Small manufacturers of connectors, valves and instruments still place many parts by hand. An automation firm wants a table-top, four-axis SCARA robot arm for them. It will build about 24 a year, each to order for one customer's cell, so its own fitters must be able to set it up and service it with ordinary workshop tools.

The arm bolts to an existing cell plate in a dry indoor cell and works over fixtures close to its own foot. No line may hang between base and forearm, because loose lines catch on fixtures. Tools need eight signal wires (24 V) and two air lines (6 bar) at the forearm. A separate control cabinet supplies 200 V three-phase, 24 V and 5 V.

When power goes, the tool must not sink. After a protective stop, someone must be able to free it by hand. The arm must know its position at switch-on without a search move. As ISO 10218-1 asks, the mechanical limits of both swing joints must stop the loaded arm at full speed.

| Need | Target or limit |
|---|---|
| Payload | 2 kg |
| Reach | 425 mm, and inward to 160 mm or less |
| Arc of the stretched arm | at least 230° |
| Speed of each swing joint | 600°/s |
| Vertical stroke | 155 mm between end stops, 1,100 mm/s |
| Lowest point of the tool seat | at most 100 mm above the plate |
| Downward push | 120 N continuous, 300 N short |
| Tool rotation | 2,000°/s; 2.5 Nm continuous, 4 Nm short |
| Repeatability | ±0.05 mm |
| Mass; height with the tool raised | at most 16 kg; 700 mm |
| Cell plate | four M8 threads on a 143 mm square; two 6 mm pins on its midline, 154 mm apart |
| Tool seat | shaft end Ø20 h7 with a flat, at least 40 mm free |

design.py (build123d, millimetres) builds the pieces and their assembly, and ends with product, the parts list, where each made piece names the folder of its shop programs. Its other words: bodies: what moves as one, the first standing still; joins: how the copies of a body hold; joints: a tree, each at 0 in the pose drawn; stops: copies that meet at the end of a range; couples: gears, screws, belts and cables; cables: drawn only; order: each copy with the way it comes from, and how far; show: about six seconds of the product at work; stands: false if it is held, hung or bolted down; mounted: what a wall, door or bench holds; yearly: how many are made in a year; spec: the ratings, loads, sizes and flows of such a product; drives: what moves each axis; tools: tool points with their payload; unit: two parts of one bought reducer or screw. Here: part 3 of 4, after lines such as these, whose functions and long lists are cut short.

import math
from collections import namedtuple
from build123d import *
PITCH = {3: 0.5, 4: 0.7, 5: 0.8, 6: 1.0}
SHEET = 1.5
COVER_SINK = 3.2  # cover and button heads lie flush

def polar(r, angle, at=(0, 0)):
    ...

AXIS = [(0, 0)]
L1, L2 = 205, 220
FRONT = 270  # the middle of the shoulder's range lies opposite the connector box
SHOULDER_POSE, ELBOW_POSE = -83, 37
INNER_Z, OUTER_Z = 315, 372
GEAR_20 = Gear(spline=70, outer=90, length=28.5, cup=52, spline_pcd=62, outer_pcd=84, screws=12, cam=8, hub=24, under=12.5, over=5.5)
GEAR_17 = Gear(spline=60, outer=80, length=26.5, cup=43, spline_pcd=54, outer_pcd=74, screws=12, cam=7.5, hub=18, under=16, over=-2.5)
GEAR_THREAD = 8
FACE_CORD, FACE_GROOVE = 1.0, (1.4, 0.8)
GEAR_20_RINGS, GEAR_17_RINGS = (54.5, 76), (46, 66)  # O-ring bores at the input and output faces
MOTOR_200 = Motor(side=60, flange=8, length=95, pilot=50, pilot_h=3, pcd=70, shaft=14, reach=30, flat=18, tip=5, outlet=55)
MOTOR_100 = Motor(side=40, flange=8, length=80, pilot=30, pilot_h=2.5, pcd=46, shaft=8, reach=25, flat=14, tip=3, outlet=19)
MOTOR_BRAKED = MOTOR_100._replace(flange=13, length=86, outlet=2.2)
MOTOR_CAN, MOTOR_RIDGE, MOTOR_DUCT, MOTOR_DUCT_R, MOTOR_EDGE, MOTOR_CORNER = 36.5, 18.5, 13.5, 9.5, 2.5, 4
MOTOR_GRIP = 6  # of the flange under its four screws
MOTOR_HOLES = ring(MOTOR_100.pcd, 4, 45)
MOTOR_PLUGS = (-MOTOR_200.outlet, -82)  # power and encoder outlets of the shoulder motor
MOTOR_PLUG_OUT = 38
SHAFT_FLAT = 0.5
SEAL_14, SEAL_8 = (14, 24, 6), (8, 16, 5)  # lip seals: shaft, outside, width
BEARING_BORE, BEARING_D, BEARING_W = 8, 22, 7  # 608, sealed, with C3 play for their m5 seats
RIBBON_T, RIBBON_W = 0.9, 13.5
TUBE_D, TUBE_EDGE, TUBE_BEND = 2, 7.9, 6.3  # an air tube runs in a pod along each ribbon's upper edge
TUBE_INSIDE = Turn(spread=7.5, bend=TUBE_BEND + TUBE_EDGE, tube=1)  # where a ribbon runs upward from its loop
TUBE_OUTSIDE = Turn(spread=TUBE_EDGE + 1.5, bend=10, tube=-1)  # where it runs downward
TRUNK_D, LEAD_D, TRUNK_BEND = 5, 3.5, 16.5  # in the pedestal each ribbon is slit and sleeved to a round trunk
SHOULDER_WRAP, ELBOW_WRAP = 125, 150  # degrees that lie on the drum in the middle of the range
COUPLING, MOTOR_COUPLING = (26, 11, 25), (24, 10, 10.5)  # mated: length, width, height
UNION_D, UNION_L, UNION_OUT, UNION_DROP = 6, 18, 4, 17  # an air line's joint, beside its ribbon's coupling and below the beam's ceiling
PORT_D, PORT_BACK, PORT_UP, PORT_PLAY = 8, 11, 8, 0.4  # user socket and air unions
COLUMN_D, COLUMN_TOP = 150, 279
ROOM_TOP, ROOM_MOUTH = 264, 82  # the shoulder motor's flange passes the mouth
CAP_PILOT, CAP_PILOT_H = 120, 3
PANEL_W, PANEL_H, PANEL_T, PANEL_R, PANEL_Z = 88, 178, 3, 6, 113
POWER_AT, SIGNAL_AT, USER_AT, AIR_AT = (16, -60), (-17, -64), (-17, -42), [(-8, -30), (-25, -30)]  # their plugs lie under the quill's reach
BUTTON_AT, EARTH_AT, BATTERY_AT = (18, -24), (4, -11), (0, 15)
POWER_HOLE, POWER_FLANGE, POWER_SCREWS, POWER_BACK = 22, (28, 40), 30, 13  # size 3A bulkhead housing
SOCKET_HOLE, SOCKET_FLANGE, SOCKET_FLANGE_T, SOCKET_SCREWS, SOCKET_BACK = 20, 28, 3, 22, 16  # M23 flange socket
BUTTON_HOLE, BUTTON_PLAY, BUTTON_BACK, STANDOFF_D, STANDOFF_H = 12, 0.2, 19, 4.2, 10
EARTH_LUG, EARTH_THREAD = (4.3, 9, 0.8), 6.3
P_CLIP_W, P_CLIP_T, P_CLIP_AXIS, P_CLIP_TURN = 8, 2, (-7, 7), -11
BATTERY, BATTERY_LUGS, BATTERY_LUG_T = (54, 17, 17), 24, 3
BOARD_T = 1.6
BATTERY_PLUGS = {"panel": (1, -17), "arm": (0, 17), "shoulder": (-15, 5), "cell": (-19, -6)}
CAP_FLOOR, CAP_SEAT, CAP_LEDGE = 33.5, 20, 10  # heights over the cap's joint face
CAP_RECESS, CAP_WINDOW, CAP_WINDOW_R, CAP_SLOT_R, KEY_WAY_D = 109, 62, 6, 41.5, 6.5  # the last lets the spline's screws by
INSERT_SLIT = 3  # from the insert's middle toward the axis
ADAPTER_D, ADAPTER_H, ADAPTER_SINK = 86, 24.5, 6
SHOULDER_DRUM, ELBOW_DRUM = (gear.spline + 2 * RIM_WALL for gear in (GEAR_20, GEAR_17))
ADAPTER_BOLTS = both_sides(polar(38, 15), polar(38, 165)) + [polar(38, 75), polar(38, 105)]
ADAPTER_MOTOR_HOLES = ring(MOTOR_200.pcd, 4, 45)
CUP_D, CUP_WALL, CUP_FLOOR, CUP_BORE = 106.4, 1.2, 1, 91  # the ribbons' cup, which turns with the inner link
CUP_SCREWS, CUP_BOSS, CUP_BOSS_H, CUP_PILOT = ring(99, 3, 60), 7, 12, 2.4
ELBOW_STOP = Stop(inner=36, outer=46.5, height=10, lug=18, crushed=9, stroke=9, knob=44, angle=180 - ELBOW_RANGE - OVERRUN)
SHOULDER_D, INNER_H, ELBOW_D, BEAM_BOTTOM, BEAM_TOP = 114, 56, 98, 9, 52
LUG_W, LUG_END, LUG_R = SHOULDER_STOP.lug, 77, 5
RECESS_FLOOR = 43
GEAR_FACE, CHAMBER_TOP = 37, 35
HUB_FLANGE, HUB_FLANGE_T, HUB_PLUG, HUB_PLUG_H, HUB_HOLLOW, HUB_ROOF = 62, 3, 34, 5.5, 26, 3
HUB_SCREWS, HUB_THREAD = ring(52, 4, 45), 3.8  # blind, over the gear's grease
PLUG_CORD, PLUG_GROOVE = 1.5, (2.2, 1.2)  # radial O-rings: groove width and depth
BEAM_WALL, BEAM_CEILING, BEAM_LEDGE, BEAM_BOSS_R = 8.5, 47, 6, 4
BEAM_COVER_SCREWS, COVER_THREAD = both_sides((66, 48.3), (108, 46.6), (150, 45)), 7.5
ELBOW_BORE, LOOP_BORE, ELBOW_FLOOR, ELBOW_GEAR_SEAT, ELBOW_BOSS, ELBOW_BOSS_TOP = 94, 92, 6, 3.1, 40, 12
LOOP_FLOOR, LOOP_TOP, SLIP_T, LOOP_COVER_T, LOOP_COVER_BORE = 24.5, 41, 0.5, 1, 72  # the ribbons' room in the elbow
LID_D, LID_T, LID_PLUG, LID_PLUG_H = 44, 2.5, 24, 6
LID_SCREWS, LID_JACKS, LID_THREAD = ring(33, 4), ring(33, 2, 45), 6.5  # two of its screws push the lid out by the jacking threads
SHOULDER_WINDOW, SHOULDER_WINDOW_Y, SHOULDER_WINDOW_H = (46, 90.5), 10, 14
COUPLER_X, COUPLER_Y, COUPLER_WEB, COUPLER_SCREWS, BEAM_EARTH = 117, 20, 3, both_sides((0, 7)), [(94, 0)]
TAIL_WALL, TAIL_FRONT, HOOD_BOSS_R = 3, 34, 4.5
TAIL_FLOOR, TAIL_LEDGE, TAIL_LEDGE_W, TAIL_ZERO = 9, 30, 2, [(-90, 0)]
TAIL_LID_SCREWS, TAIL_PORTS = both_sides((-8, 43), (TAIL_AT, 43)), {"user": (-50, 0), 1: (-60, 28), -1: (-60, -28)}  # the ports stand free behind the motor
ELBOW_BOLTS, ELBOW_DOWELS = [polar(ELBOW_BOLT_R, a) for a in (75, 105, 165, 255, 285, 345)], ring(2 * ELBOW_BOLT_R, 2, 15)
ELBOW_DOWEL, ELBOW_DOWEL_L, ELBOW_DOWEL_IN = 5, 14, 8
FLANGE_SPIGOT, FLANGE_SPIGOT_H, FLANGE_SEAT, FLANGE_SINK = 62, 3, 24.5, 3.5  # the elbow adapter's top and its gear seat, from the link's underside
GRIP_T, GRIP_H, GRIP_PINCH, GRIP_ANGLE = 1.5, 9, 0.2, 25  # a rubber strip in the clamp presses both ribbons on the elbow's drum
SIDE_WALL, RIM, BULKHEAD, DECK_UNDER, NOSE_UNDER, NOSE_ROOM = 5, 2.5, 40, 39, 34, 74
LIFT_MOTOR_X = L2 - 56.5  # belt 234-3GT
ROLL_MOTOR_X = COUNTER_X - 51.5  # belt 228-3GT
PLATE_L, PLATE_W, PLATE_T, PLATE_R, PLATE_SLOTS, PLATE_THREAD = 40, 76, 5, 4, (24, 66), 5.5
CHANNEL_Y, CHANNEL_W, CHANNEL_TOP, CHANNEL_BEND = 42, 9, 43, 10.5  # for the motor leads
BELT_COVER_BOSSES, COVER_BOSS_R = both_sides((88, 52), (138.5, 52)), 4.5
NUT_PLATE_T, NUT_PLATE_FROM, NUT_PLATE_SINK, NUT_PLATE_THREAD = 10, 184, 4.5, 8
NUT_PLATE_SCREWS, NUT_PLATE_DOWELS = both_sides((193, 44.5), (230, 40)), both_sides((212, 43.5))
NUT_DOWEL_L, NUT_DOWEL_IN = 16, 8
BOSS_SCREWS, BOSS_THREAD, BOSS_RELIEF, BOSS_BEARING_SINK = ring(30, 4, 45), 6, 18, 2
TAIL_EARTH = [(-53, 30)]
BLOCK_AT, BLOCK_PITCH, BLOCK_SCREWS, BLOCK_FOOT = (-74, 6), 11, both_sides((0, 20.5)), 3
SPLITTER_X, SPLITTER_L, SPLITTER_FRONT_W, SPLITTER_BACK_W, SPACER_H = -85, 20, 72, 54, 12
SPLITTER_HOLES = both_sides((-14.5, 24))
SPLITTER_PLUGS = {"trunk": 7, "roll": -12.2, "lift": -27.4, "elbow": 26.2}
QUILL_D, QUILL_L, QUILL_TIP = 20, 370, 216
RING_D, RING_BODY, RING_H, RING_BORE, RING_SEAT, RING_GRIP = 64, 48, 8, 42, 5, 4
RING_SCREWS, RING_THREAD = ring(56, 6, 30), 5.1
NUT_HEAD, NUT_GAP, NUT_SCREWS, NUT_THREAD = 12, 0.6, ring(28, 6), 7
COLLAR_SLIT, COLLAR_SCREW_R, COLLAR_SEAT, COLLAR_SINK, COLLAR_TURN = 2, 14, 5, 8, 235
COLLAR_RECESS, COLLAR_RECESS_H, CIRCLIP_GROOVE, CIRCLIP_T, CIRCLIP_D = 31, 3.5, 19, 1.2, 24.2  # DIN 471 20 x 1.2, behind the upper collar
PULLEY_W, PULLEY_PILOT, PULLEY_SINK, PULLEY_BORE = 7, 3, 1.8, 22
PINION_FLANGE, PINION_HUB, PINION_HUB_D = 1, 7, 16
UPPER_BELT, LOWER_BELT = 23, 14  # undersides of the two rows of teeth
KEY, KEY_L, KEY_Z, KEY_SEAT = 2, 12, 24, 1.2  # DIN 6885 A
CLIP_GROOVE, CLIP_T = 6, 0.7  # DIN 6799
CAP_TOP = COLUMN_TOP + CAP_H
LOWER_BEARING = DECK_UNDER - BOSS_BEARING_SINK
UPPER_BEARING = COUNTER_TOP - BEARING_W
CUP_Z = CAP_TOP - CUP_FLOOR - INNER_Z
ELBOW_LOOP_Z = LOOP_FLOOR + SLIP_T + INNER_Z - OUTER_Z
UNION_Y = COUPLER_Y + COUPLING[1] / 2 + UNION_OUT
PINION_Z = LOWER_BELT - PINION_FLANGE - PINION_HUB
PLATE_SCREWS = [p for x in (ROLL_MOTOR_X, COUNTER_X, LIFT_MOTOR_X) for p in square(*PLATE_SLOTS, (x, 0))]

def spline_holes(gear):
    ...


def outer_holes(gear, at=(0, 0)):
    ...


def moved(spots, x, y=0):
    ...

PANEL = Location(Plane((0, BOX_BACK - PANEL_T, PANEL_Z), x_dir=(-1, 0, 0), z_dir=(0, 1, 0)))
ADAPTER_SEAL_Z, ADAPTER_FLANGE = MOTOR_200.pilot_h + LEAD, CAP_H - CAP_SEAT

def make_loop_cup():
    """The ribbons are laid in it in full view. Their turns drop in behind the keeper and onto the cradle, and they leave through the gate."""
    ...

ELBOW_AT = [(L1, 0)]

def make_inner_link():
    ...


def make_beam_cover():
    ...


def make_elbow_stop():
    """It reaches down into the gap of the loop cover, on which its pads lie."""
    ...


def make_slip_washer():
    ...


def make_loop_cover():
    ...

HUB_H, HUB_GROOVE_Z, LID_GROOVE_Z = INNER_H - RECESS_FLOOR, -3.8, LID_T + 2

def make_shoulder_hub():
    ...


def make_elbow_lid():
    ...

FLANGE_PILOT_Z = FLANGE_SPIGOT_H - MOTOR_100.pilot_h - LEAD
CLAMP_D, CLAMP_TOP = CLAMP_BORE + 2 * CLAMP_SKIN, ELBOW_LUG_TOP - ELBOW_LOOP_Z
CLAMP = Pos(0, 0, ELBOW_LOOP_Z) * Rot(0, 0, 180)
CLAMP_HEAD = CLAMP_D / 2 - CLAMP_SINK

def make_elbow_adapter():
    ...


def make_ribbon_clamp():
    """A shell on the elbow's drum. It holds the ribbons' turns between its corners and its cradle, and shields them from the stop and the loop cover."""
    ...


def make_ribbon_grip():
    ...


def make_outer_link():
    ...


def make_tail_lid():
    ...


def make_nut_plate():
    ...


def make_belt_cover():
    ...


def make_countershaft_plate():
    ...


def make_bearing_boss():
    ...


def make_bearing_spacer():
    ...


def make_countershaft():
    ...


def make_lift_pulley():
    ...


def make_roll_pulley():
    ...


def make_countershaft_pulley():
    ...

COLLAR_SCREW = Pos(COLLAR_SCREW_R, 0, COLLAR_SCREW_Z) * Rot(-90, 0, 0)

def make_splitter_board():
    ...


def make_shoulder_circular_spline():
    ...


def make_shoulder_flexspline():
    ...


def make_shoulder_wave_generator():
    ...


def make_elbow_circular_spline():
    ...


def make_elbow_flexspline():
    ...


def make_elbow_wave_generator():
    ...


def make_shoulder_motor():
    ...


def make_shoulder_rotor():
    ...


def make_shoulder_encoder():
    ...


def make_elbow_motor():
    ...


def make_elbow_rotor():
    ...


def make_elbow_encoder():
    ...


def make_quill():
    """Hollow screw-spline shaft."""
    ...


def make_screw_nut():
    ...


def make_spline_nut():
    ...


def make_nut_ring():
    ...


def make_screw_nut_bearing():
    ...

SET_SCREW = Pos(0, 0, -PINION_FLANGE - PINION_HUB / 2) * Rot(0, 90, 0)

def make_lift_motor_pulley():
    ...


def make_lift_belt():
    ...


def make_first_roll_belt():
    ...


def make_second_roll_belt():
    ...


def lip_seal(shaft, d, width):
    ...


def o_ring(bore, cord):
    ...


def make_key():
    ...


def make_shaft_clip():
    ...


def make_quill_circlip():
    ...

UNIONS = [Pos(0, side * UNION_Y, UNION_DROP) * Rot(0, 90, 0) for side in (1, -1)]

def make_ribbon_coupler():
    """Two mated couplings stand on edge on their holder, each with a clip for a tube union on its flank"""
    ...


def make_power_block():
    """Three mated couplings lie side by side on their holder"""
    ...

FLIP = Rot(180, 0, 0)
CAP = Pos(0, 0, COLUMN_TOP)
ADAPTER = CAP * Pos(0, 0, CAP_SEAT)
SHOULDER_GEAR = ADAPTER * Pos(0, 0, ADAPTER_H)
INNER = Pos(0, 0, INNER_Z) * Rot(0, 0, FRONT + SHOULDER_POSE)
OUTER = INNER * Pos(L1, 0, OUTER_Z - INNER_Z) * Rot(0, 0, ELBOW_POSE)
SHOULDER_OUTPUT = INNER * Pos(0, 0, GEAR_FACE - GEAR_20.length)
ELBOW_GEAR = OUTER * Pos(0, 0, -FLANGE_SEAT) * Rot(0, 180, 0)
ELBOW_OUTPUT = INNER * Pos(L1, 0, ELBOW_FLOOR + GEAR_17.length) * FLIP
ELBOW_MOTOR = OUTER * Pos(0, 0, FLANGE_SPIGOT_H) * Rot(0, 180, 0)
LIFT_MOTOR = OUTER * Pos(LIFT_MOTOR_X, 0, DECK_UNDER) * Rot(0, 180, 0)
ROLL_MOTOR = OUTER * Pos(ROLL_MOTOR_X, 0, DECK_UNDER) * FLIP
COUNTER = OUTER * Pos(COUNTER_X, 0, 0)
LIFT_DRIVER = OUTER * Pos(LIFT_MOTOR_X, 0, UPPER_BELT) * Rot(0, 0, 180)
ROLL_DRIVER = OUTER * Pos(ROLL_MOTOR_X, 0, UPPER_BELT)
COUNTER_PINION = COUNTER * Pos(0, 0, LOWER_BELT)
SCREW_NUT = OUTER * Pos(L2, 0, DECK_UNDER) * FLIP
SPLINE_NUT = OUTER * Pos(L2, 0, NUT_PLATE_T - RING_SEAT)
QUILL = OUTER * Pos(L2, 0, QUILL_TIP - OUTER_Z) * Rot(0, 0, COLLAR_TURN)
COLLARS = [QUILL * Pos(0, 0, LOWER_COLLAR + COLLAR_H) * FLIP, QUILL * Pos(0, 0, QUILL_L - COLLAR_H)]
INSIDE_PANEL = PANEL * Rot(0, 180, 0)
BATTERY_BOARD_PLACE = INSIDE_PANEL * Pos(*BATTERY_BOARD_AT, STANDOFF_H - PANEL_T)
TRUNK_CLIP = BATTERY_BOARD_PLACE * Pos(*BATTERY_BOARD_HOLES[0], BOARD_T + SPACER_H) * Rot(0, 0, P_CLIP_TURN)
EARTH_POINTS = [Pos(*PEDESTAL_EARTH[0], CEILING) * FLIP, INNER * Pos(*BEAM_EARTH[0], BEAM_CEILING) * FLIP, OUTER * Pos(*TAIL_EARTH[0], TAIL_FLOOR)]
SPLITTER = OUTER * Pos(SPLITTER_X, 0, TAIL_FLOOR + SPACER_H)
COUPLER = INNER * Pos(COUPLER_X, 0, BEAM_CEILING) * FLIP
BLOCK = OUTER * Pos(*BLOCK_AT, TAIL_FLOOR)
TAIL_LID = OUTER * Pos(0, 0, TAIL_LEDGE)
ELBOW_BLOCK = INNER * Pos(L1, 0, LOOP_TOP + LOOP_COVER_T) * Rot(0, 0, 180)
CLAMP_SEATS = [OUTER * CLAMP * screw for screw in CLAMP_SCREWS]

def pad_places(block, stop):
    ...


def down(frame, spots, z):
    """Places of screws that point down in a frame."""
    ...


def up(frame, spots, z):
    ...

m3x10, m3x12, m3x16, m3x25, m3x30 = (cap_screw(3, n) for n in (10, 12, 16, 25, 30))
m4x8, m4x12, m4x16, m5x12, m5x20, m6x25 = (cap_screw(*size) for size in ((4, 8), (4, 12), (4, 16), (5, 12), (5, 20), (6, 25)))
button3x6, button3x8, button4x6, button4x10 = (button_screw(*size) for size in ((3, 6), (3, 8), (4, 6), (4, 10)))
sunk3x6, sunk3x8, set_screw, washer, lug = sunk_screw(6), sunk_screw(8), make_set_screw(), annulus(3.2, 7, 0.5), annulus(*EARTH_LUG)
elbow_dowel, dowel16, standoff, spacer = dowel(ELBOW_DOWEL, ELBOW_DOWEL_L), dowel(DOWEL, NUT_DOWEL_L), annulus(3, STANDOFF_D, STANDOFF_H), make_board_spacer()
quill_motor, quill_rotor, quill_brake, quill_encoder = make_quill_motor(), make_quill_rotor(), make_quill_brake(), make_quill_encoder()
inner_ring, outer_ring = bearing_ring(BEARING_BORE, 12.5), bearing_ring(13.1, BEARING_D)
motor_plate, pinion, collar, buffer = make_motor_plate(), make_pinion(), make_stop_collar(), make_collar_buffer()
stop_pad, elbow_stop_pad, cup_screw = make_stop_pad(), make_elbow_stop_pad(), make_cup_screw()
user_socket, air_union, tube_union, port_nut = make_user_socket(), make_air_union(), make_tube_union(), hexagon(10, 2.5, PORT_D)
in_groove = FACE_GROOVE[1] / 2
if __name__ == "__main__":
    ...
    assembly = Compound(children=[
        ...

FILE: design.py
        *[p * m5x20 for p in up(CAP, ADAPTER_BOLTS, CAP_LEDGE)],  # Shoulder adapter screw
        ADAPTER * Pos(0, 0, ADAPTER_SEAL_Z) * lip_seal(*SEAL_14),  # Shoulder shaft seal-1
        ADAPTER * make_shoulder_motor(),  # Shoulder motor-1
        ADAPTER * make_shoulder_rotor(),  # Shoulder rotor-1
        ADAPTER * make_shoulder_encoder(),  # Shoulder encoder-1
        *[p * m4x16 for p in up(ADAPTER, ADAPTER_MOTOR_HOLES, -MOTOR_200.flange)],  # Shoulder motor screw
        SHOULDER_GEAR * make_shoulder_circular_spline(),  # Shoulder circular spline-1
        SHOULDER_GEAR * make_shoulder_wave_generator(),  # Shoulder wave generator-1
        SHOULDER_OUTPUT * make_shoulder_flexspline(),  # Shoulder flexspline-1
        SHOULDER_GEAR * Pos(0, 0, in_groove) * o_ring(GEAR_20_RINGS[0], FACE_CORD),  # Shoulder input O-ring-1
        SHOULDER_OUTPUT * Pos(0, 0, GEAR_20.length - in_groove) * o_ring(GEAR_20_RINGS[1], FACE_CORD),  # Shoulder output O-ring-1
        *[p * m3x25 for p in up(ADAPTER, spline_holes(GEAR_20), ADAPTER_SINK)],  # Shoulder spline screw
        SHOULDER_GEAR * Pos(0, 0, GEAR_20.cam) * m5x12,  # Shoulder cam screw-1
        INNER * make_inner_link(),  # Inner link-1
        *[p * m3x12 for p in down(INNER, outer_holes(GEAR_20), RECESS_FLOOR)],  # Shoulder output screw
        INNER * Pos(0, 0, RECESS_FLOOR) * make_shoulder_hub(),  # Shoulder hub-1
        INNER * Pos(0, 0, RECESS_FLOOR + HUB_GROOVE_Z + PLUG_GROOVE[0] / 2) * o_ring(HUB_PLUG - 2.5, PLUG_CORD),  # Hub O-ring-1
        *[p * sunk3x6 for p in down(INNER, HUB_SCREWS, RECESS_FLOOR + HUB_FLANGE_T)],  # Hub screw
        INNER * Pos(0, 0, CUP_Z) * make_loop_cup(),  # Loop cup-1
        *[p * cup_screw for p in down(INNER, CUP_SCREWS, RECESS_FLOOR)],  # Cup screw
        COUPLER * make_ribbon_coupler(),  # Ribbon coupler-1
        *[p * button3x8 for p in down(COUPLER, COUPLER_SCREWS, COUPLER_WEB)],  # Coupler screw
        *[COUPLER * p * tube_union for p in UNIONS],  # Tube union
        INNER * Pos(0, 0, BEAM_BOTTOM + COVER_SINK - SHEET) * make_beam_cover(),  # Beam cover-1
        *[p * button3x8 for p in up(INNER, BEAM_COVER_SCREWS, BEAM_BOTTOM + COVER_SINK - SHEET)],  # Beam cover screw
        ELBOW_BLOCK * make_elbow_stop(),  # Elbow stop-1
        *[p * elbow_stop_pad for p in pad_places(ELBOW_BLOCK, ELBOW_STOP)],  # Elbow stop pad
        INNER * Pos(L1, 0, LOOP_FLOOR) * make_slip_washer(),  # Slip washer-1
        INNER * Pos(L1, 0, LOOP_TOP) * make_loop_cover(),  # Loop cover-1
        ELBOW_OUTPUT * make_elbow_flexspline(),  # Elbow flexspline-1
        ELBOW_OUTPUT * Pos(0, 0, GEAR_17.length - in_groove) * o_ring(GEAR_17_RINGS[1], FACE_CORD),  # Elbow output O-ring-1
        *[p * m3x10 for p in up(INNER, outer_holes(GEAR_17, ELBOW_AT[0]), ELBOW_GEAR_SEAT)],  # Elbow output screw
        INNER * Pos(L1, 0, 0) * make_elbow_lid(),  # Elbow lid-1
        INNER * Pos(L1, 0, LID_GROOVE_Z + PLUG_GROOVE[0] / 2) * o_ring(LID_PLUG - 2.5, PLUG_CORD),  # Lid O-ring-1
        *[p * sunk3x8 for p in up(INNER, moved(LID_SCREWS, L1), 0)],  # Lid screw
        OUTER * make_outer_link(),  # Outer link-1
        OUTER * make_elbow_adapter(),  # Elbow adapter-1
        *[p * elbow_dowel for p in down(OUTER, ELBOW_DOWELS, FLANGE_SPIGOT_H - ELBOW_DOWEL_IN)],  # Elbow dowel
        *[p * m4x16 for p in down(OUTER, ELBOW_BOLTS, TAIL_FLOOR)],  # Elbow adapter screw
        OUTER * CLAMP * make_ribbon_clamp(),  # Ribbon clamp-1
        OUTER * CLAMP * Pos(0, 0, CLAMP_TOP - GRIP_H) * make_ribbon_grip(),  # Ribbon grip-1
        *[p * Pos(0, 0, CLAMP_HEAD - ELBOW_DRUM / 2) * sunk3x8 for p in CLAMP_SEATS],  # Clamp screw
        OUTER * Pos(0, 0, FLANGE_PILOT_Z) * FLIP * lip_seal(*SEAL_8),  # Elbow shaft seal-1
        ELBOW_GEAR * make_elbow_circular_spline(),  # Elbow circular spline-1
        ELBOW_GEAR * make_elbow_wave_generator(),  # Elbow wave generator-1
        ELBOW_GEAR * Pos(0, 0, in_groove) * o_ring(GEAR_17_RINGS[0], FACE_CORD),  # Elbow input O-ring-1
        *[p * m3x30 for p in down(OUTER, spline_holes(GEAR_17), FLANGE_SPIGOT_H - FLANGE_SINK)],  # Elbow spline screw
        ELBOW_GEAR * Pos(0, 0, GEAR_17.cam) * m3x16,  # Elbow cam screw-1
        ELBOW_MOTOR * make_elbow_motor(),  # Elbow motor-1
        ELBOW_MOTOR * make_elbow_rotor(),  # Elbow rotor-1
        ELBOW_MOTOR * make_elbow_encoder(),  # Elbow encoder-1
        *[p * m3x10 for p in up(ELBOW_MOTOR, MOTOR_HOLES, -MOTOR_GRIP)],  # Elbow motor screw
        *[p * quill_motor for p in (LIFT_MOTOR, ROLL_MOTOR)],  # Quill motor
        *[p * quill_rotor for p in (LIFT_MOTOR, ROLL_MOTOR)],  # Quill rotor
        *[p * quill_brake for p in (LIFT_MOTOR, ROLL_MOTOR)],  # Quill brake
        *[p * quill_encoder for p in (LIFT_MOTOR, ROLL_MOTOR)],  # Quill encoder
        *[OUTER * Pos(x, 0, DECK_UNDER - PLATE_T) * motor_plate for x in (LIFT_MOTOR_X, ROLL_MOTOR_X)],  # Motor plate
        *[p * m3x10 for m in (LIFT_MOTOR, ROLL_MOTOR) for p in up(m, MOTOR_HOLES, -MOTOR_GRIP)],  # Quill motor screw
        COUNTER * Pos(0, 0, DECK_UNDER - PLATE_T) * make_countershaft_plate(),  # Countershaft plate-1
        *[p * washer for p in up(OUTER, PLATE_SCREWS, DECK_UNDER - PLATE_T)],  # Plate washer
        *[p * m3x10 for p in up(OUTER, PLATE_SCREWS, DECK_UNDER - PLATE_T - 0.5)],  # Plate screw
        COUNTER * Pos(0, 0, DECK_UNDER) * make_bearing_boss(),  # Bearing boss-1
        *[p * m3x10 for p in up(COUNTER, BOSS_SCREWS, DECK_UNDER - PLATE_T)],  # Boss screw
        *[COUNTER * Pos(0, 0, z) * outer_ring for z in (LOWER_BEARING, UPPER_BEARING)],  # Bearing outer ring
        *[COUNTER * Pos(0, 0, z) * inner_ring for z in (LOWER_BEARING, UPPER_BEARING)],  # Bearing inner ring
        COUNTER * Pos(0, 0, LOWER_BEARING + BEARING_W) * make_bearing_spacer(),  # Bearing spacer-1

        COUNTER * make_countershaft(),  # Countershaft-1
        COUNTER * Pos(BEARING_BORE / 2 - KEY_SEAT, 0, KEY_Z + KEY_L / 2) * Rot(0, 90, 0) * make_key(),  # Key-1
        COUNTER * Pos(0, 0, UPPER_BELT) * make_countershaft_pulley(),  # Countershaft pulley-1
        COUNTER * Pos(0, 0, PINION_Z - CLIP_T) * make_shaft_clip(),  # Shaft clip-1
        LIFT_DRIVER * make_lift_motor_pulley(),  # Lift motor pulley-1
        *[p * pinion for p in (ROLL_DRIVER, COUNTER_PINION)],  # Pinion
        *[p * SET_SCREW * Pos(0, 0, MOTOR_100.shaft - SHAFT_FLAT) * set_screw for p in (LIFT_DRIVER, ROLL_DRIVER, COUNTER_PINION)],  # Set screw
        OUTER * Pos(LIFT_MOTOR_X, 0, UPPER_BELT) * make_lift_belt(),  # Lift belt-1
        ROLL_DRIVER * make_first_roll_belt(),  # First roll belt-1
        COUNTER_PINION * make_second_roll_belt(),  # Second roll belt-1
        SCREW_NUT * make_screw_nut_bearing(),  # Screw nut bearing-1
        SPLINE_NUT * make_nut_ring(),  # Nut ring-1
        *[p * m4x8 for nut in (SCREW_NUT, SPLINE_NUT) for p in down(nut, RING_SCREWS, RING_GRIP)],  # Ring screw
        SCREW_NUT * make_screw_nut(),  # Screw nut-1
        SPLINE_NUT * make_spline_nut(),  # Spline nut-1
        SCREW_NUT * Pos(0, 0, NUT_HEAD - PULLEY_PILOT) * make_lift_pulley(),  # Lift pulley-1
        SPLINE_NUT * Pos(0, 0, NUT_HEAD - PULLEY_PILOT) * make_roll_pulley(),  # Roll pulley-1
        *[p * button3x8 for nut in (SCREW_NUT, SPLINE_NUT) for p in down(nut, NUT_SCREWS, NUT_HEAD - PULLEY_PILOT + PULLEY_W - PULLEY_SINK)],  # Pulley screw
        OUTER * make_nut_plate(),  # Nut plate-1
        *[p * dowel16 for p in down(OUTER, NUT_PLATE_DOWELS, NUT_PLATE_T + NUT_DOWEL_IN - NUT_DOWEL_L)],  # Nut plate dowel
        *[p * m4x12 for p in up(OUTER, NUT_PLATE_SCREWS, NUT_PLATE_SINK)],  # Nut plate screw
        OUTER * Pos(0, 0, COVER_SINK - SHEET) * make_belt_cover(),  # Belt cover-1
        *[p * button3x8 for p in up(OUTER, BELT_COVER_BOSSES, COVER_SINK - SHEET)],  # Belt cover screw
        BLOCK * make_power_block(),  # Power block-1
        *[p * button3x8 for p in down(BLOCK, BLOCK_SCREWS, BLOCK_FOOT)],  # Block screw
        *[p * spacer for p in down(SPLITTER, SPLITTER_HOLES, -SPACER_H) + down(TRUNK_CLIP, AXIS, -SPACER_H)],  # Board spacer
        SPLITTER * make_splitter_board(),  # Splitter board-1
        *[p * button3x6 for p in down(SPLITTER, SPLITTER_HOLES, BOARD_T)],  # Splitter board screw
        TAIL_LID * make_tail_lid(),  # Tail lid-1
        *[p * button3x8 for p in down(TAIL_LID, TAIL_LID_SCREWS, SHEET)],  # Tail lid screw
        QUILL * make_quill(),  # Quill-1
        QUILL * Pos(0, 0, QUILL_L - COLLAR_RECESS_H) * make_quill_circlip(),  # Quill circlip-1
        *[p * buffer for p in COLLARS],  # Collar buffer
        *[p * collar for p in COLLARS],  # Stop collar
        *[p * COLLAR_SCREW * Pos(0, 0, COLLAR_SEAT) * m4x12 for p in COLLARS],  # Collar screw
    ])


# ================================================================ product
UP, DOWN = [0, 0, 1], [0, 0, -1]


def point(frame, x=0.0, y=0.0, z=0.0):
    return [round(v, 3) for v in (frame * Pos(x, y, z)).position]


def heading(frame, x, y, z):
    return [round(v, 4) for v in ((frame * Pos(x, y, z)).position - frame.position).normalized()]


def copies(name, count=1, first=1):
    return [f"{name}-{k}" for k in range(first, first + count)]


def one(*names):
    return [f"{name}-1" for name in names]


def put(names, way=None, travel=40, **more):
    return {"put": names, **({"from": way, "travel": travel} if way else {}), **more}


def group(name, *steps):
    return {"group": name, "steps": list(steps)}


def thread(d, start, end, male=False):
    return {"male": male, "d": d, "pitch": PITCH[d], "from": list(start), "to": list(end)}


def threads(spots, d, z0, z1):
    return [thread(d, (x, y, z0), (x, y, z1)) for x, y in spots]


def made(name, material, finish, **more):
    return {name: {"folder": name.lower().replace(" ", "_"), "material": material, "finish": finish, **more}}


def bought(name, what, finish=None, material=None, grams=None, **more):
    given = {"finish": finish, "material": material, "grams": grams}
    return {name: {"bought": what, **{k: v for k, v in given.items() if v}, **more}}


BILLET, SHEET_ALLOY, PAINT, BLACK = "aluminium 6061-T6", "aluminium 5052-H32", "#a6a8c4 paint", "#232323 paint"
SHOULDER_MOTOR_NAME = "AC servo motor 60 mm, 200 W 200 V, 0.64 Nm, with 17-bit absolute encoder"
ELBOW_MOTOR_NAME = "AC servo motor 40 mm, 100 W 200 V, 0.32 Nm, with 17-bit absolute encoder, leads out at the flange end"
QUILL_MOTOR_NAME = "AC servo motor 40 mm, 100 W 200 V, 0.32 Nm, with 24 V spring brake and 17-bit absolute encoder, leads out at the flange end"
GEAR_20_NAME = "strain wave reducer size 20, 50:1, hat type with cross-roller bearing and Oldham hub, both rings tapped M3"
GEAR_17_NAME = "strain wave reducer size 17, 50:1, hat type with cross-roller bearing and Oldham hub, both rings tapped M3"
QUILL_NAME = "ball screw spline 20 x 20 x 370, hollow, flanges 64, noses 35: rotary screw nut on double-row angular-contact balls, rotary spline nut with retained balls on cross rollers"
# Every screw in a drive, and every set screw, goes in with medium thread-locker; the earth lugs are toothed and lie on bare metal.
STANDARD = {
    "ISO4762 M4x8": ("Ring screw",), "ISO4762 M3x10": ("Elbow motor screw", "Elbow output screw", "Quill motor screw", "Plate screw", "Boss screw"),
    "ISO4762 M3x12": ("Shoulder output screw",), "ISO4762 M3x16": ("Elbow cam screw",), "ISO4762 M3x25": ("Shoulder spline screw",), "ISO4762 M3x30": ("Elbow spline screw",),
    "ISO4762 M4x12": ("Nut plate screw", "Collar screw"), "ISO4762 M4x16": ("Shoulder motor screw", "Elbow adapter screw"), "ISO4762 M5x12": ("Stop screw", "Shoulder cam screw"),
    "ISO4762 M5x20": ("Shoulder adapter screw",), "ISO4762 M6x25": ("Cap screw",),
    "ISO7380 M3x6": ("Socket screw", "Battery screw", "Battery board screw", "Trunk clip screw", "Splitter board screw"), "ISO7380 M4x6": ("Earth screw",),
    "ISO7380 M3x8": ("Beam cover screw", "Belt cover screw", "Tail lid screw", "Pulley screw", "Block screw", "Coupler screw"), "ISO7380 M4x10": ("Panel screw",),
    "ISO10642 M3x6": ("Hub screw",), "ISO10642 M3x8": ("Lid screw", "Clamp screw"), "ISO4026 M4x4": ("Set screw",), "TAPPING 2.9x16": ("Cup screw",),
    "ISO7089 M3": ("Plate washer",), "ISO4032 M4": ("Earth nut",), "STUD M4x12": ("Earth stud",), "STANDOFF M3x10": ("Board standoff",),
    "ISO2338 4x16": ("Nut plate dowel",), "ISO2338 6x12": ("Cap dowel",), "DIN6799 6": ("Shaft clip",),
    "BEARING 608": ("Bearing outer ring", "Bearing inner ring"),
    "ORING 54.5x1": ("Shoulder input O-ring",), "ORING 76x1": ("Shoulder output O-ring",), "ORING 46x1": ("Elbow input O-ring",),
    "ORING 66x1": ("Elbow output O-ring",), "ORING 31.5x1.5": ("Hub O-ring",), "ORING 21.5x1.5": ("Lid O-ring",)}


def tip_thread(motor):
    return [thread(motor.tip, (0, 0, motor.reach), (0, 0, motor.reach - 2.5 * motor.tip))]


NUT_THREADS = threads(NUT_SCREWS, 3, NUT_HEAD, NUT_HEAD - NUT_THREAD)
SET_SCREW_THREAD = [thread(4, point(SET_SCREW, z=PINION_HUB_D / 2), point(SET_SCREW, z=MOTOR_100.shaft / 2))]
BUTTON_THREAD, PORT_THREAD = {"d": BUTTON_HOLE, "pitch": 0.75}, {"d": PORT_D, "pitch": 1}
PORT_BODY = [{**thread(4, (0, 0, 0), (0, 0, -PORT_BACK), True), **PORT_THREAD}]
PIECES = {
    **made("Pedestal", "aluminium A356", PAINT), **made("Connector panel", SHEET_ALLOY, PAINT), **made("Pedestal cap", BILLET, PAINT),
    **made("Shoulder adapter", BILLET, "aluminium"), **made("Shoulder stop", "steel C45", "blackened steel"), **made("Stop pad", "rubber", "black rubber"),
    **made("Inner link", BILLET, PAINT), **made("Shoulder hub", BILLET, PAINT), **made("Beam cover", SHEET_ALLOY, PAINT), **made("Elbow lid", BILLET, PAINT),
    **made("Elbow adapter", BILLET, "aluminium"), **made("Outer link", BILLET, PAINT), **made("Nut plate", BILLET, PAINT), **made("Belt cover", SHEET_ALLOY, PAINT),
    **made("Motor plate", BILLET, "aluminium"), **made("Countershaft plate", BILLET, "aluminium"), **made("Bearing boss", BILLET, PAINT),
    **made("Bearing spacer", BILLET, "aluminium"), **made("Countershaft", "steel C45", "steel"),
    **made("Countershaft pulley", BILLET, "aluminium"), **made("Lift pulley", BILLET, "aluminium"),
    **made("Roll pulley", BILLET, "aluminium"), **made("Stop collar", "steel C45", PAINT),
    **made("Elbow stop", "steel C45", "blackened steel"), **made("Elbow stop pad", "rubber", "grey rubber"), **made("Collar buffer", "rubber NBR", "grey rubber"),
    **made("Loop cup", "PA12", "white plastic"), **made("Slip washer", "PET", "white plastic"), **made("Loop cover", "acetal (POM)", "white plastic"),
    **made("Ribbon clamp", "PA12", "white plastic"), **made("Ribbon grip", "rubber NBR", "black rubber"), **made("Tail lid", SHEET_ALLOY, PAINT),
    **made("Battery board", "FR4", "green plastic"), **made("Splitter board", "FR4", "green plastic"),
    **bought("Shoulder motor", SHOULDER_MOTOR_NAME, BLACK, "aluminium", 660), **bought("Shoulder rotor", SHOULDER_MOTOR_NAME, "steel", "steel", 260, threads=tip_thread(MOTOR_200)),
    **bought("Shoulder encoder", SHOULDER_MOTOR_NAME, "green plastic", "FR4", 30),
    **bought("Elbow motor", ELBOW_MOTOR_NAME, BLACK, "aluminium", 310), **bought("Elbow rotor", ELBOW_MOTOR_NAME, "steel", "steel", 95, threads=tip_thread(MOTOR_100)),
    **bought("Elbow encoder", ELBOW_MOTOR_NAME, "green plastic", "FR4", 20),
    **bought("Quill motor", QUILL_MOTOR_NAME, BLACK, "aluminium", 350), **bought("Quill rotor", QUILL_MOTOR_NAME, "steel", "steel", 95),
    **bought("Quill brake", QUILL_MOTOR_NAME, "steel", "steel", 65), **bought("Quill encoder", QUILL_MOTOR_NAME, "green plastic", "FR4", 20),
    **bought("Shoulder circular spline", GEAR_20_NAME, "steel", "steel", 280, threads=threads(spline_holes(GEAR_20), 3, 0, GEAR_THREAD)),
    **bought("Shoulder flexspline", GEAR_20_NAME, "blackened steel", "steel", 410, threads=threads(outer_holes(GEAR_20), 3, GEAR_20.length, GEAR_20.length - GEAR_THREAD)),
    **bought("Shoulder wave generator", GEAR_20_NAME, "steel", "steel", 120),
    **bought("Elbow circular spline", GEAR_17_NAME, "steel", "steel", 175, threads=threads(spline_holes(GEAR_17), 3, 0, GEAR_THREAD)),
    **bought("Elbow flexspline", GEAR_17_NAME, "blackened steel", "steel", 325, threads=threads(outer_holes(GEAR_17), 3, GEAR_17.length, GEAR_17.length - GEAR_THREAD)),
    **bought("Elbow wave generator", GEAR_17_NAME, "steel", "steel", 70),
    **bought("Quill", QUILL_NAME, "steel", "steel", 410), **bought("Nut ring", QUILL_NAME, "steel", "steel", 95), **bought("Screw nut bearing", QUILL_NAME, "steel", "steel", 115),
    **bought("Screw nut", QUILL_NAME, "steel", "steel", 200, threads=NUT_THREADS), **bought("Spline nut", QUILL_NAME, "steel", "steel", 340, threads=NUT_THREADS),
    **bought("Lift motor pulley", "toothed pulley 3GT, 32 teeth, bore 8", "aluminium", "aluminium", 18, threads=SET_SCREW_THREAD),
    **bought("Pinion", "toothed pulley 3GT, 18 teeth, bore 8", "aluminium", "aluminium", 7, threads=SET_SCREW_THREAD),
    **bought("Lift belt", "toothed belt 234-3GT-6", "black rubber", "rubber CR", 4), **bought("First roll belt", "toothed belt 228-3GT-6", "black rubber", "rubber CR", 4),
    **bought("Second roll belt", "toothed belt 354-3GT-6", "black rubber", "rubber CR", 6),
    **bought("Shoulder shaft seal", "radial lip seal 14 x 24 x 6", "black rubber", "rubber NBR", 4), **bought("Elbow shaft seal", "radial lip seal 8 x 16 x 5", "black rubber", "rubber NBR", 2),
    **bought("Elbow dowel", "hardened dowel pin ISO 8734 5 x 14", "steel", "steel", 2.1),
    **bought("Quill circlip", "circlip DIN 471 20 x 1.2", "blackened steel", "spring steel", 1.3),
    **bought("Key", "parallel key DIN 6885 A 2 x 2 x 12", "steel", "steel", 0.4),
    **bought("Power socket", "rectangular socket size 3A in a bulkhead housing, 12 poles and earth, 400 V 10 A, keyed", "nickel", "zinc", 50),
    **bought("Signal socket", "M23 flange socket, 17 poles, 60 V 8 A, keyed", "nickel", "zinc", 55),
    **bought("User socket", "M8 panel socket, 8 poles, 30 V 1.5 A, keyed", "nickel", "brass", 6, threads=PORT_BODY),
    **bought("Air union", "push-in bulkhead union, 4 mm to 2 mm tube, 8 bar", "nickel", "brass", 6, threads=PORT_BODY),
    **bought("Tube union", "push-in straight union for 2 mm tube, 8 bar", "grey plastic", "PA6", 1),
    **bought("Port nut", "panel nut M8 x 1", "nickel", "brass", threads=[{**thread(4, (0, 0, 0), (0, 0, 2.5)), **PORT_THREAD}]),
    **bought("Brake release button", "push button switch 12 mm, momentary, changeover, 24 V 2 A", "nickel", "brass", 9, threads=[{**thread(4, (0, 0, 0), (0, 0, -14), True), **BUTTON_THREAD}]),
    **bought("Button nut", "panel nut M12 x 0.75", "nickel", "brass", threads=[{**thread(4, (0, 0, 0), (0, 0, 2.5)), **BUTTON_THREAD}]),
    **bought("Earth lug", "toothed ring terminal M4", "tin", "copper"), **bought("Trunk clip", "P-clip cable clamp 5", "black plastic", "PA6", 1),
    **bought("Encoder battery", "encoder battery box, ER14505 primary cell 3.6 V 2.4 Ah, with two-core lead and plug", "black plastic", "ABS", 24),
    **bought("Cable insert", "split grommet 37 x 12 for two flat cables", "black rubber", "rubber NBR", 5),
    **bought("Ribbon coupler", "two keyed, latched in-line couplings with strain relief on a holder with two tube clips: 16 poles at 3 mm pitch, 250 V 5 A, and 20 poles at 2 mm pitch, 50 V 2 A", "black plastic", "PA6", 22),
    **bought("Power block", "three keyed, latched in-line couplings on a holder, 6 poles at 3 mm pitch, 250 V 5 A", "black plastic", "PA6", 14),
    **bought("Board spacer", "hexagon spacer M3 x 12, male and female", "brass", "brass", 3,
             threads=[thread(3, (0, 0, 0), (0, 0, -5), True), thread(3, (0, 0, SPACER_H), (0, 0, SPACER_H - 8))]),
    **{name: {"bought": size} for size, names in STANDARD.items() for name in names}}


# ---------------------------------------------------------------- cables
def run(body, frame, *stations):
    """Stations (x, y, z, dx, dy, dz) of a cable, given in the frame of the piece that carries it."""
    return [[body, point(frame, *s[:3]), heading(frame, *s[3:])] for s in stations]


def backward(route):
    return [[body, at, [-v for v in way]] for body, at, way in reversed(route)]


def along_circle(r, start, end, z):
    steps, way = max(1, math.ceil(abs(end - start) / 30)), math.copysign(1, end - start)
    return [(*polar(r, a), z, *polar(way, a + 90), 0) for a in (start + (end - start) * k / steps for k in range(steps + 1))]


# A strand is a ribbon's middle line or its air tube: how far it keeps from a wall, and how far from the ribbon's middle.
Strand = namedtuple("Strand", "gap edge")
RIBBON, TUBE = Strand(gap=0.5, edge=0), Strand(gap=1.1, edge=TUBE_EDGE)
Loop = namedtuple("Loop", "frame on_drum on_wall drum wall floor wrap swing turn")
SHOULDER_LOOP = Loop(Rot(0, 0, FRONT), "base", "inner link", SHOULDER_DRUM, CUP_D - 2 * CUP_WALL, CAP_TOP, SHOULDER_WRAP, SHOULDER_POSE, TUBE_OUTSIDE)
ELBOW_LOOP = Loop(OUTER * Rot(0, 0, 180), "outer link", "inner link", ELBOW_DRUM, LOOP_BORE, ELBOW_LOOP_Z, ELBOW_WRAP, -ELBOW_POSE, TUBE_INSIDE)
ELBOW_LEAVE = 70  # from the beam's middle line to where a ribbon leaves the elbow's wall


def aside(turn, strand):
    return turn.spread + turn.tube * strand.edge


def into_turn(turn, strand, r, side, floor):
    """The start and the middle of a quarter turn on a drum or a wall, from running upright to running round."""
    bend, z, stations = turn.bend - turn.tube * strand.edge, floor + RIBBON_W / 2 + strand.edge, []
    for upright, level in (polar(1, 0), polar(1, 45)):
        at = side * math.degrees((aside(turn, strand) + bend * (1 - upright)) / r)
        stations.append((*polar(r, at), z + turn.tube * bend * (1 - level), *polar(side * level, at + 90), -turn.tube * upright))
    return stations


def past_turn(turn, r):
    return math.degrees((turn.spread + turn.bend) / r)


def clock_spring(loop, strand, side, leave):
    """Through the turn on the drum, round the drum, through the rolling bend and back along the wall."""
    inner, outer, z = loop.drum / 2 + strand.gap, loop.wall / 2 - strand.gap, loop.floor + RIBBON_W / 2 + strand.edge
    r, bend = (outer - inner) / 2, side * loop.wrap + loop.swing * outer / (inner + outer)
    return (run(loop.on_drum, loop.frame, *into_turn(loop.turn, strand, inner, side, loop.floor), *along_circle(inner, side * past_turn(loop.turn, inner), bend, z),
                (*polar(side * r, bend + 90, polar(inner + r, bend)), z, *polar(1, bend), 0))
            + run(loop.on_wall, loop.frame, *along_circle(outer, bend, loop.swing + side * leave, z)))


def at_coupler(strand, side, end, way):
    """A ribbon's plug or its tube's union, on the shoulder's end (-1) or the elbow's. In the beam the tube has left its pod, and the cores run loose to their plug."""
    length, y, drop = (UNION_L, UNION_Y, UNION_DROP) if strand is TUBE else (COUPLING[0], COUPLER_Y, COUPLER_WEB + COUPLING[2] / 2)
    return run("inner link", INNER, (COUPLER_X + end * length / 2, side * y, BEAM_CEILING - drop, way, 0, 0))


def under_cap(strand, side):
    return (side * aside(TUBE_OUTSIDE, strand), 1 - CAP_SLOT_R, ROOM_TOP - 25, 0, 0, 1)


def over_shoulder(strand, side):
    """From under the pedestal's top, through the insert, the loop and the window, to the coupler in the beam."""
    x, outer = under_cap(strand, side)[0], SHOULDER_LOOP.wall / 2 - strand.gap
    mouth, slit, bend = MOTOR_200.side / 2 + 4.5, CAP_SLOT_R - INSERT_SLIT, SHOULDER_WINDOW_H / 2
    turn, high = into_turn(TUBE_INSIDE, strand, outer, side, CAP_TOP - INNER_Z), CHAMBER_TOP - bend
    u, y = turn[0][:2]
    return (in_pedestal(under_cap(strand, side), *[(x, -r, z, 0, 0, 1) for r, z in ((mouth, ROOM_TOP), (mouth, COLUMN_TOP - CAP_PILOT_H), (slit, COLUMN_TOP + CAP_LEDGE), (slit, COLUMN_TOP + CAP_SEAT))])
            + clock_spring(SHOULDER_LOOP, strand, side, past_turn(TUBE_INSIDE, outer)) + backward(run("inner link", INNER, *turn))
            + run("inner link", INNER, (u, y, high - bend, 0, 0, 1), (u + bend, y, high, 1, 0, 0), (LUG_END, y, high, 1, 0, 0))
            + at_coupler(strand, side, -1, 1))


def in_tail(*stations):
    return run("outer link", OUTER, *stations)


def out_of_bay(strand, side, way):
    x, y, *_ = into_turn(TUBE_INSIDE, strand, ELBOW_DRUM / 2 + strand.gap, side, ELBOW_LOOP_Z)[0]
    return (-x, y, TAIL_FLOOR - 1, 0, 0, way)


def over_elbow(strand, side):
    """From the tail's floor, down the adapter under the clamp, through the loop and the window, to the coupler in the beam."""
    return in_tail(out_of_bay(strand, side, -1)) + clock_spring(ELBOW_LOOP, strand, -side, ELBOW_LEAVE) + at_coupler(strand, side, 1, -1)


PLUG_Z, PLUG_H, BLOCK_Z = TAIL_FLOOR + SPACER_H + BOARD_T + 2.4, 5.7, TAIL_FLOOR + MOTOR_COUPLING[2] / 2
BLOCK_PORTS, RIBBON_END = {"elbow": -1, "roll": 0, "lift": 1}, (-40, -TUBE_INSIDE.spread, BLOCK_Z, -1, 0, 0)
LANE_Y, LANE_Z = 35, {"roll": 19.5, "lift": 25}
PORT_FOOT = TAIL_LEDGE + SHEET - PORT_BACK


def at_block(port, end=1):
    return (BLOCK_AT[0] + end * MOTOR_COUPLING[0] / 2, BLOCK_AT[1] + BLOCK_PORTS[port] * BLOCK_PITCH, BLOCK_Z, -end, 0, 0)


def at_splitter(plug):
    return (SPLITTER_X, SPLITTER_PLUGS[plug], PLUG_Z, -1, 0, 0)


def motor_branch(port):
    """One motor's cores of the power ribbon pass beside the couplings and turn back into their own."""
    (x, y, *_), lane = at_block(port, -1), BLOCK_AT[1] - BLOCK_SCREWS[0][1] - 6
    r = (y - lane) / 2
    return in_tail(RIBBON_END, (at_block(port)[0], lane, BLOCK_Z, -1, 0, 0), (x, lane, BLOCK_Z, -1, 0, 0), (x - r, lane + r, BLOCK_Z, 0, 1, 0), at_block(port, -1))


def quill_lead(name, side, *end):
    """A lead from a tall motor through its channel, down beside the roll motor's plate, and through the bulkhead to a plug in the tail."""
    z, low, r = DECK_UNDER + MOTOR_BRAKED.outlet, LANE_Z[name], CHANNEL_BEND + 0.3
    if name == "lift":
        x, y = LIFT_MOTOR_X, CHANNEL_Y
        first = [(x, side * (y - r), z, 0, side, 0), (x - r, side * y, z, -1, 0, 0), (ROLL_MOTOR_X + PLATE_L + 5, side * y, z, -1, 0, 0), (ROLL_MOTOR_X + 8, side * y, low, -1, 0, 0)]
    else:
        x, y = ROLL_MOTOR_X, PLATE_W / 2 - 1
        first = [(x, side * y, z, 0, side, 0), (x, side * (y + r), z - r, 0, 0, -1), (*polar(-r, side * 35, (x, side * (y + r))), low, *polar(-1, side * 35), 0)]
    return in_tail((x, side * MOTOR_100.side / 2, z, 0, side, 0), *first, (TAIL_FRONT, side * LANE_Y, low, -1, 0, 0), (-25, side * LANE_Y, low, -1, 0, 0), *end)


def elbow_lead(side, *end):
    z, r = FLANGE_SPIGOT_H + MOTOR_100.outlet, CHANNEL_BEND + 0.3
    return in_tail((0, side * MOTOR_CAN / 2, z, 0, side, 0), (-r, side * (MOTOR_CAN / 2 + r), z, -1, 0, 0), *end)


def past_union(side, way):
    """A lead passes an air union of the lid on the outside (1) or the inside."""
    x, y = TAIL_PORTS[side]
    return (x, y + side * way * (PORT_D / 2 + 3), PLUG_Z, -1, 0, 0)


def to_tail_union(side):
    """Forward along the motor's flange, back, and up into its union: long enough to lift the lid off over the motor."""
    (x, y), r, start = TAIL_PORTS[side], TUBE_BEND, out_of_bay(TUBE, side, 1)
    z, lane = PORT_FOOT - r, MOTOR_100.side / 2 + 3.5
    return in_tail((*polar(r, side * 45, start[:2]), z, *polar(1, side * 45), 0), (-2 * r, side * lane, z, 1, 0, 0), (-r, side * lane, z, 1, 0, 0), (0, side * (lane + r), z, 0, side, 0),
                   (-r, side * (lane + 2 * r), z, -1, 0, 0), (-30, side * (lane + 2 * r), z, -1, 0, 0), (x + r, y, z, -1, 0, 0), (x, y, PORT_FOOT, 0, 0, 1))


def user_branch(r):
    """Over the bay the signal ribbon is slit into two sleeved tails: the encoders' and, this one, the tool's, which has a loop for lifting the lid."""
    x, y, z, *_ = fork = out_of_bay(RIBBON, 1, 1)
    (u, v), out = TAIL_PORTS["user"], y + 2 * r
    return in_tail(fork, (x, y + r, z + r, 0, 1, 0), (x, out, z + r, 0, 1, 0), ((x + u) / 2, out + (x - u) / 2, z + r, -1, 0, 0), (u, out, z + r, 0, -1, 0),
                   (u, v + r, PORT_FOOT - r, 0, -1, 0), (u, v, PORT_FOOT, 0, 0, 1))


def air_line(side, at):
    """Its two lengths, from the panel to the union in the beam and from there to the tail's lid."""
    x = under_cap(TUBE, side)[0]
    return (run("base", PANEL, (*at, PANEL_T - PORT_BACK, 0, 0, -1)) + in_pedestal((x, -10, 75, 0, -1, 0), (x, 1 - CAP_SLOT_R, 110, 0, 0, 1)) + over_shoulder(TUBE, side),
            backward(over_elbow(TUBE, side)) + to_tail_union(side))


def from_socket(at, x, y):
    return run("base", PANEL, (at[0] + x, at[1] + y, PANEL_T - (POWER_BACK if at == POWER_AT else SOCKET_BACK), 0, 0, -1))


def at_button(x):
    return run("base", PANEL, (BUTTON_AT[0] + x, BUTTON_AT[1], PANEL_T - BUTTON_BACK, 0, 0, 1))


def at_battery_board(plug, way):
    return run("base", BATTERY_BOARD_PLACE, (*BATTERY_PLUGS[plug], BOARD_T + PLUG_H, 0, 0, way))


def to_shoulder_motor(outlet, bend):
    """Up beside the motor, then two quarter bends into its outlet."""
    y, z = MOTOR_PLUG_OUT + bend, COLUMN_TOP + CAP_SEAT + MOTOR_PLUGS[outlet]
    return in_pedestal((-2 * bend, y, z - bend, 0, 0, 1), (-bend, y, z, 1, 0, 0), (0, MOTOR_PLUG_OUT, z, 0, -1, 0))


def in_pedestal(*stations):
    return run("base", Location(), *stations)


def through_trunk_clip():
    return run("base", TRUNK_CLIP, *[(k * P_CLIP_W / 2, *P_CLIP_AXIS, 1, 0, 0) for k in (-2, -1, 1)])


def cable(d, finish, through):
    return {"d": d, "finish": finish, "through": through}


POWER_SHEATH, SIGNAL_SHEATH, EARTH_SHEATH = "black rubber", "grey rubber", "#b8c421 plastic"
TERMINAL_R, TERMINAL_Z = EARTH_LUG[1] / 2, 1.3
POWER_FORK, SIGNAL_FORK = (-TUBE_OUTSIDE.spread, -5, 48, 0, -1, 0), (44, 41, 160, 0, -0.3, -1)
# All that leaves the panel hangs in a loop, so that the panel comes out far enough to be unplugged.
CABLES = [
    cable(TRUNK_D, POWER_SHEATH, from_socket(POWER_AT, 0, -4) + in_pedestal(POWER_FORK, (-TUBE_OUTSIDE.spread, 1 - CAP_SLOT_R, 85, 0, 0, 1), under_cap(RIBBON, -1))),
    cable(RIBBON_T, POWER_SHEATH, over_shoulder(RIBBON, -1)),
    cable(RIBBON_T, POWER_SHEATH, backward(over_elbow(RIBBON, -1)) + in_tail(RIBBON_END)),
    *[cable(2, POWER_SHEATH, motor_branch(port)) for port in BLOCK_PORTS],
    cable(TRUNK_D, SIGNAL_SHEATH, at_battery_board("arm", 1) + through_trunk_clip() + in_pedestal(SIGNAL_FORK, (38, -2, 124, -0.4, -1, 0), (TUBE_OUTSIDE.spread, 1 - CAP_SLOT_R, 195, 0, 0, 1), under_cap(RIBBON, 1))),
    cable(RIBBON_T, SIGNAL_SHEATH, over_shoulder(RIBBON, 1)),
    cable(RIBBON_T, SIGNAL_SHEATH, backward(over_elbow(RIBBON, 1))),
    cable(3, SIGNAL_SHEATH, in_tail(out_of_bay(RIBBON, 1, 1), (-48, TUBE_INSIDE.spread, PLUG_Z, -1, 0, 0), at_splitter("trunk"))),
    cable(3, SIGNAL_SHEATH, in_pedestal(SIGNAL_FORK, (30, 30, 100, -0.2, 0, -1)) + run("base", PANEL, (*USER_AT, PANEL_T - PORT_BACK, 0, 0, 1))),
    cable(3, SIGNAL_SHEATH, user_branch(9.3)),
    *[cable(TUBE_D, "#2f6fd0 plastic", length) for side, at in zip((-1, 1), AIR_AT) for length in air_line(side, at)],
    cable(TRUNK_D, POWER_SHEATH, from_socket(POWER_AT, 4, 4) + in_pedestal((-24, 0, 68, -0.3, -1, 0.2), (-36, -22, 102, 0, 0, 1)) + to_shoulder_motor(0, TRUNK_BEND)),
    cable(TRUNK_D, SIGNAL_SHEATH, from_socket(SIGNAL_AT, 0, 3) + in_pedestal((16, 25, 95, 0, 0, 1), (1, 30, 124, 0, 0, 1)) + at_battery_board("panel", -1)),
    cable(LEAD_D, SIGNAL_SHEATH, at_battery_board("shoulder", 1) + in_pedestal((-12, 5, 160, 0, -1, 0), (-12, -9, 174, 0, 0, 1), (-14, 5, 188, -0.1, 1, 0), (-21, 34, 191, -0.1, 1, 0.1)) + to_shoulder_motor(1, CHANNEL_BEND + 0.5)),
    cable(2, "red plastic", run("base", INSIDE_PANEL, (-19, BATTERY_AT[1], BATTERY[2], 0, 0, 1), (-19, 32, 32, 0, 1, 0)) + at_battery_board("cell", -1)),
    cable(2.5, "grey plastic", from_socket(SIGNAL_AT, 4, -3) + in_pedestal((-1, 38, 68, -0.7, 0, 1)) + at_button(-3)),
    cable(2.5, "grey plastic", in_pedestal((*POWER_FORK[:3], 0, 1, 0)) + at_button(3)),
    cable(2.5, EARTH_SHEATH, from_socket(POWER_AT, -6, 7) + in_pedestal((-7, 54, 75, 0.2, 0, 1)) + run("base", PANEL, (EARTH_AT[0], EARTH_AT[1] - TERMINAL_R, -TERMINAL_Z, 0, 1, 0))),
    cable(2.5, EARTH_SHEATH, run("base", PANEL, (EARTH_AT[0] + TERMINAL_R, EARTH_AT[1], -TERMINAL_Z - EARTH_LUG[2], 1, 0, 0))
          + in_pedestal((-24, 60, 104, -0.2, -1, 0), (-48, 0, 100, -0.1, -1, 0.2), (-48, -30, 135, 0, 0, 1), (-46, -5, 240, 0, 0.3, 1)) + run("base", EARTH_POINTS[0], (0, TERMINAL_R, TERMINAL_Z, 0, -1, 0))),
    cable(2, EARTH_SHEATH, run("inner link", INNER, (COUPLER_X - COUPLING[0] / 2, -COUPLER_Y, BEAM_CEILING - 6, -1, 0, 0)) + run("inner link", EARTH_POINTS[1], (0, TERMINAL_R, TERMINAL_Z, 0, -1, 0))),
    cable(2, EARTH_SHEATH, in_tail(RIBBON_END, (TAIL_EARTH[0][0], 6, TAIL_FLOOR + 2, 0, 1, 0)) + run("outer link", EARTH_POINTS[2], (0, -TERMINAL_R, TERMINAL_Z, 0, 1, 0))),
    *[cable(LEAD_D, POWER_SHEATH, quill_lead(name, 1, at_block(name))) for name in LANE_Z],
    cable(LEAD_D, SIGNAL_SHEATH, quill_lead("roll", -1, past_union(-1, -1), at_splitter("roll"))),
    cable(LEAD_D, SIGNAL_SHEATH, quill_lead("lift", -1, past_union(-1, 1), at_splitter("lift"))),
    cable(LEAD_D, POWER_SHEATH, elbow_lead(-1, at_block("elbow"))),
    cable(LEAD_D, SIGNAL_SHEATH, elbow_lead(1, past_union(1, -1), at_splitter("elbow")))]

# ---------------------------------------------------------------- order of assembly
OUT, IN = heading(PANEL, 0, 0, 1), heading(PANEL, 0, 0, -1)


def along_arm(length):
    return [length * v for v in heading(OUTER, 1, 0, 0)]


def quill_drive(k, name, pulley, place, belt, span):
    """The belt's wide end goes up over the small pulley's flange, and the belt is then drawn into the teeth."""
    return group(name, put([f"Quill {part}-{k}" for part in ("motor", "rotor", "brake", "encoder")]), put([f"Motor plate-{k}"], DOWN), put(copies("Quill motor screw", 4, 4 * k - 3), UP, 90),
                 put([pulley], DOWN), put([f"Set screw-{k}"], heading(place, 1, 0, 0), 10), put(one(belt), path=[along_arm(-span), [0, 0, -30]]))


def collar_steps(k, way, travel):
    return [group(f"collar {k}", put([f"Stop collar-{k}"]), put([f"Collar buffer-{k}"], heading(COLLARS[k - 1], 0, 0, -1), 10), put([f"Collar screw-{k}"], heading(COLLARS[k - 1] * COLLAR_SCREW, 0, 0, 1), 25)),
            put([f"@collar {k}"], way, travel)]


def stop_steps(block, screws, pads):
    return [put(one(block), UP), put(screws, UP), *[put([name], UP, 20) for name in copies(pads, 2)]]


def port_steps(k, front, back):
    return [put([f"User socket-{k}", *copies("Air union", 2, 2 * k - 1)], front), put(copies("Port nut", 3, 3 * k - 2), back, 20)]


def earth_steps(k, way):
    return [put([f"Earth lug-{k + 2}"], way, 20), put([f"Earth screw-{k}"], way, 20)]


# The beam's cover is tilted in over the cap.
COVER_TILT = 12
COVER_TURN = {"at": point(INNER, 38, 0, BEAM_BOTTOM + COVER_SINK), "axis": heading(INNER, 0, 1, 0), "angle": COVER_TILT}
LOOP_COVER_TURN = {"at": point(OUTER), "axis": UP, "angle": ELBOW_POSE - 180}

# Each ribbon is a finished cable with its plugs and its own length of air tube. The shoulder's go down through the cap and are laid in the open cup before the gear goes on.
# The elbow's are clamped to the adapter on the bench; once that is bolted down, their loops are laid round it from above in full view, and the loop cover follows.
# Ribbons and tubes are plugged together in the beam.
# Both wave generators enter their flexsplines at the toothed end. The shoulder's is in its gear before that goes on, and the motor's shaft slides into it from below.
# The screw nut never leaves its shaft. The countershaft's pulley is pressed on with the shaft standing on its upper end.
# No belt is stretched over a flange: the lift belt and the first roll belt lie round their small pulleys first, and slide with them onto the plain large ones while the plates are slack.
# The second roll belt goes up with the spline nut's plate, and its pinion goes onto the countershaft with it.
# The nut plate's screws are tightened once the quill has been run through its stroke and has drawn both nuts into line.
# The slotted plates' screws are then tightened against a spring gauge in the pull holes, the countershaft's first.
# Zeros: the shoulder's lug and the beam's flank are laid against a pin in the mastering holes, the upper collar on a gauge block, and the tool flat against a square.
ORDER = [
    put(one("Pedestal")), put(one("Cap dowel"), UP), *earth_steps(1, DOWN),
    group("shoulder drive", put(one("Pedestal cap")), put(one("Cable insert"), UP),
          group("adapter", put(one("Shoulder adapter")), put(one("Shoulder shaft seal"), DOWN)), put(["@adapter"], UP), put(copies("Shoulder adapter screw", len(ADAPTER_BOLTS)), DOWN, 50),
          put(one("Loop cup"), UP),
          group("shoulder gear", put(one("Shoulder circular spline", "Shoulder flexspline")), put(one("Shoulder wave generator"), DOWN), put(one("Shoulder input O-ring"), DOWN)),
          put(["@shoulder gear"], UP), put(copies("Shoulder spline screw", GEAR_20.screws), DOWN, 60),
          put(one("Shoulder motor", "Shoulder rotor", "Shoulder encoder"), DOWN, 70), put(copies("Shoulder motor screw", 4), DOWN, 110), put(one("Shoulder cam screw"), UP)),
    put(["@shoulder drive"], UP, 90), put(copies("Cap screw", 6), DOWN, 50), *stop_steps("Shoulder stop", copies("Stop screw", 2), "Stop pad"), put(one("Shoulder output O-ring"), UP),
    put(one("Inner link"), UP, 50), put(copies("Shoulder output screw", GEAR_20.screws), UP), put(copies("Cup screw", 3), UP),
    group("hub", put(one("Shoulder hub")), put(one("Hub O-ring"), DOWN, 10)), put(["@hub"], UP), put(copies("Hub screw", 4), UP),
    group("elbow gear", put(one("Elbow circular spline", "Elbow flexspline")), put(one("Elbow input O-ring"), UP), put(one("Elbow output O-ring"), DOWN)),
    put(["@elbow gear"], UP, 60), put(copies("Elbow output screw", GEAR_17.screws), DOWN), put(one("Slip washer"), UP),
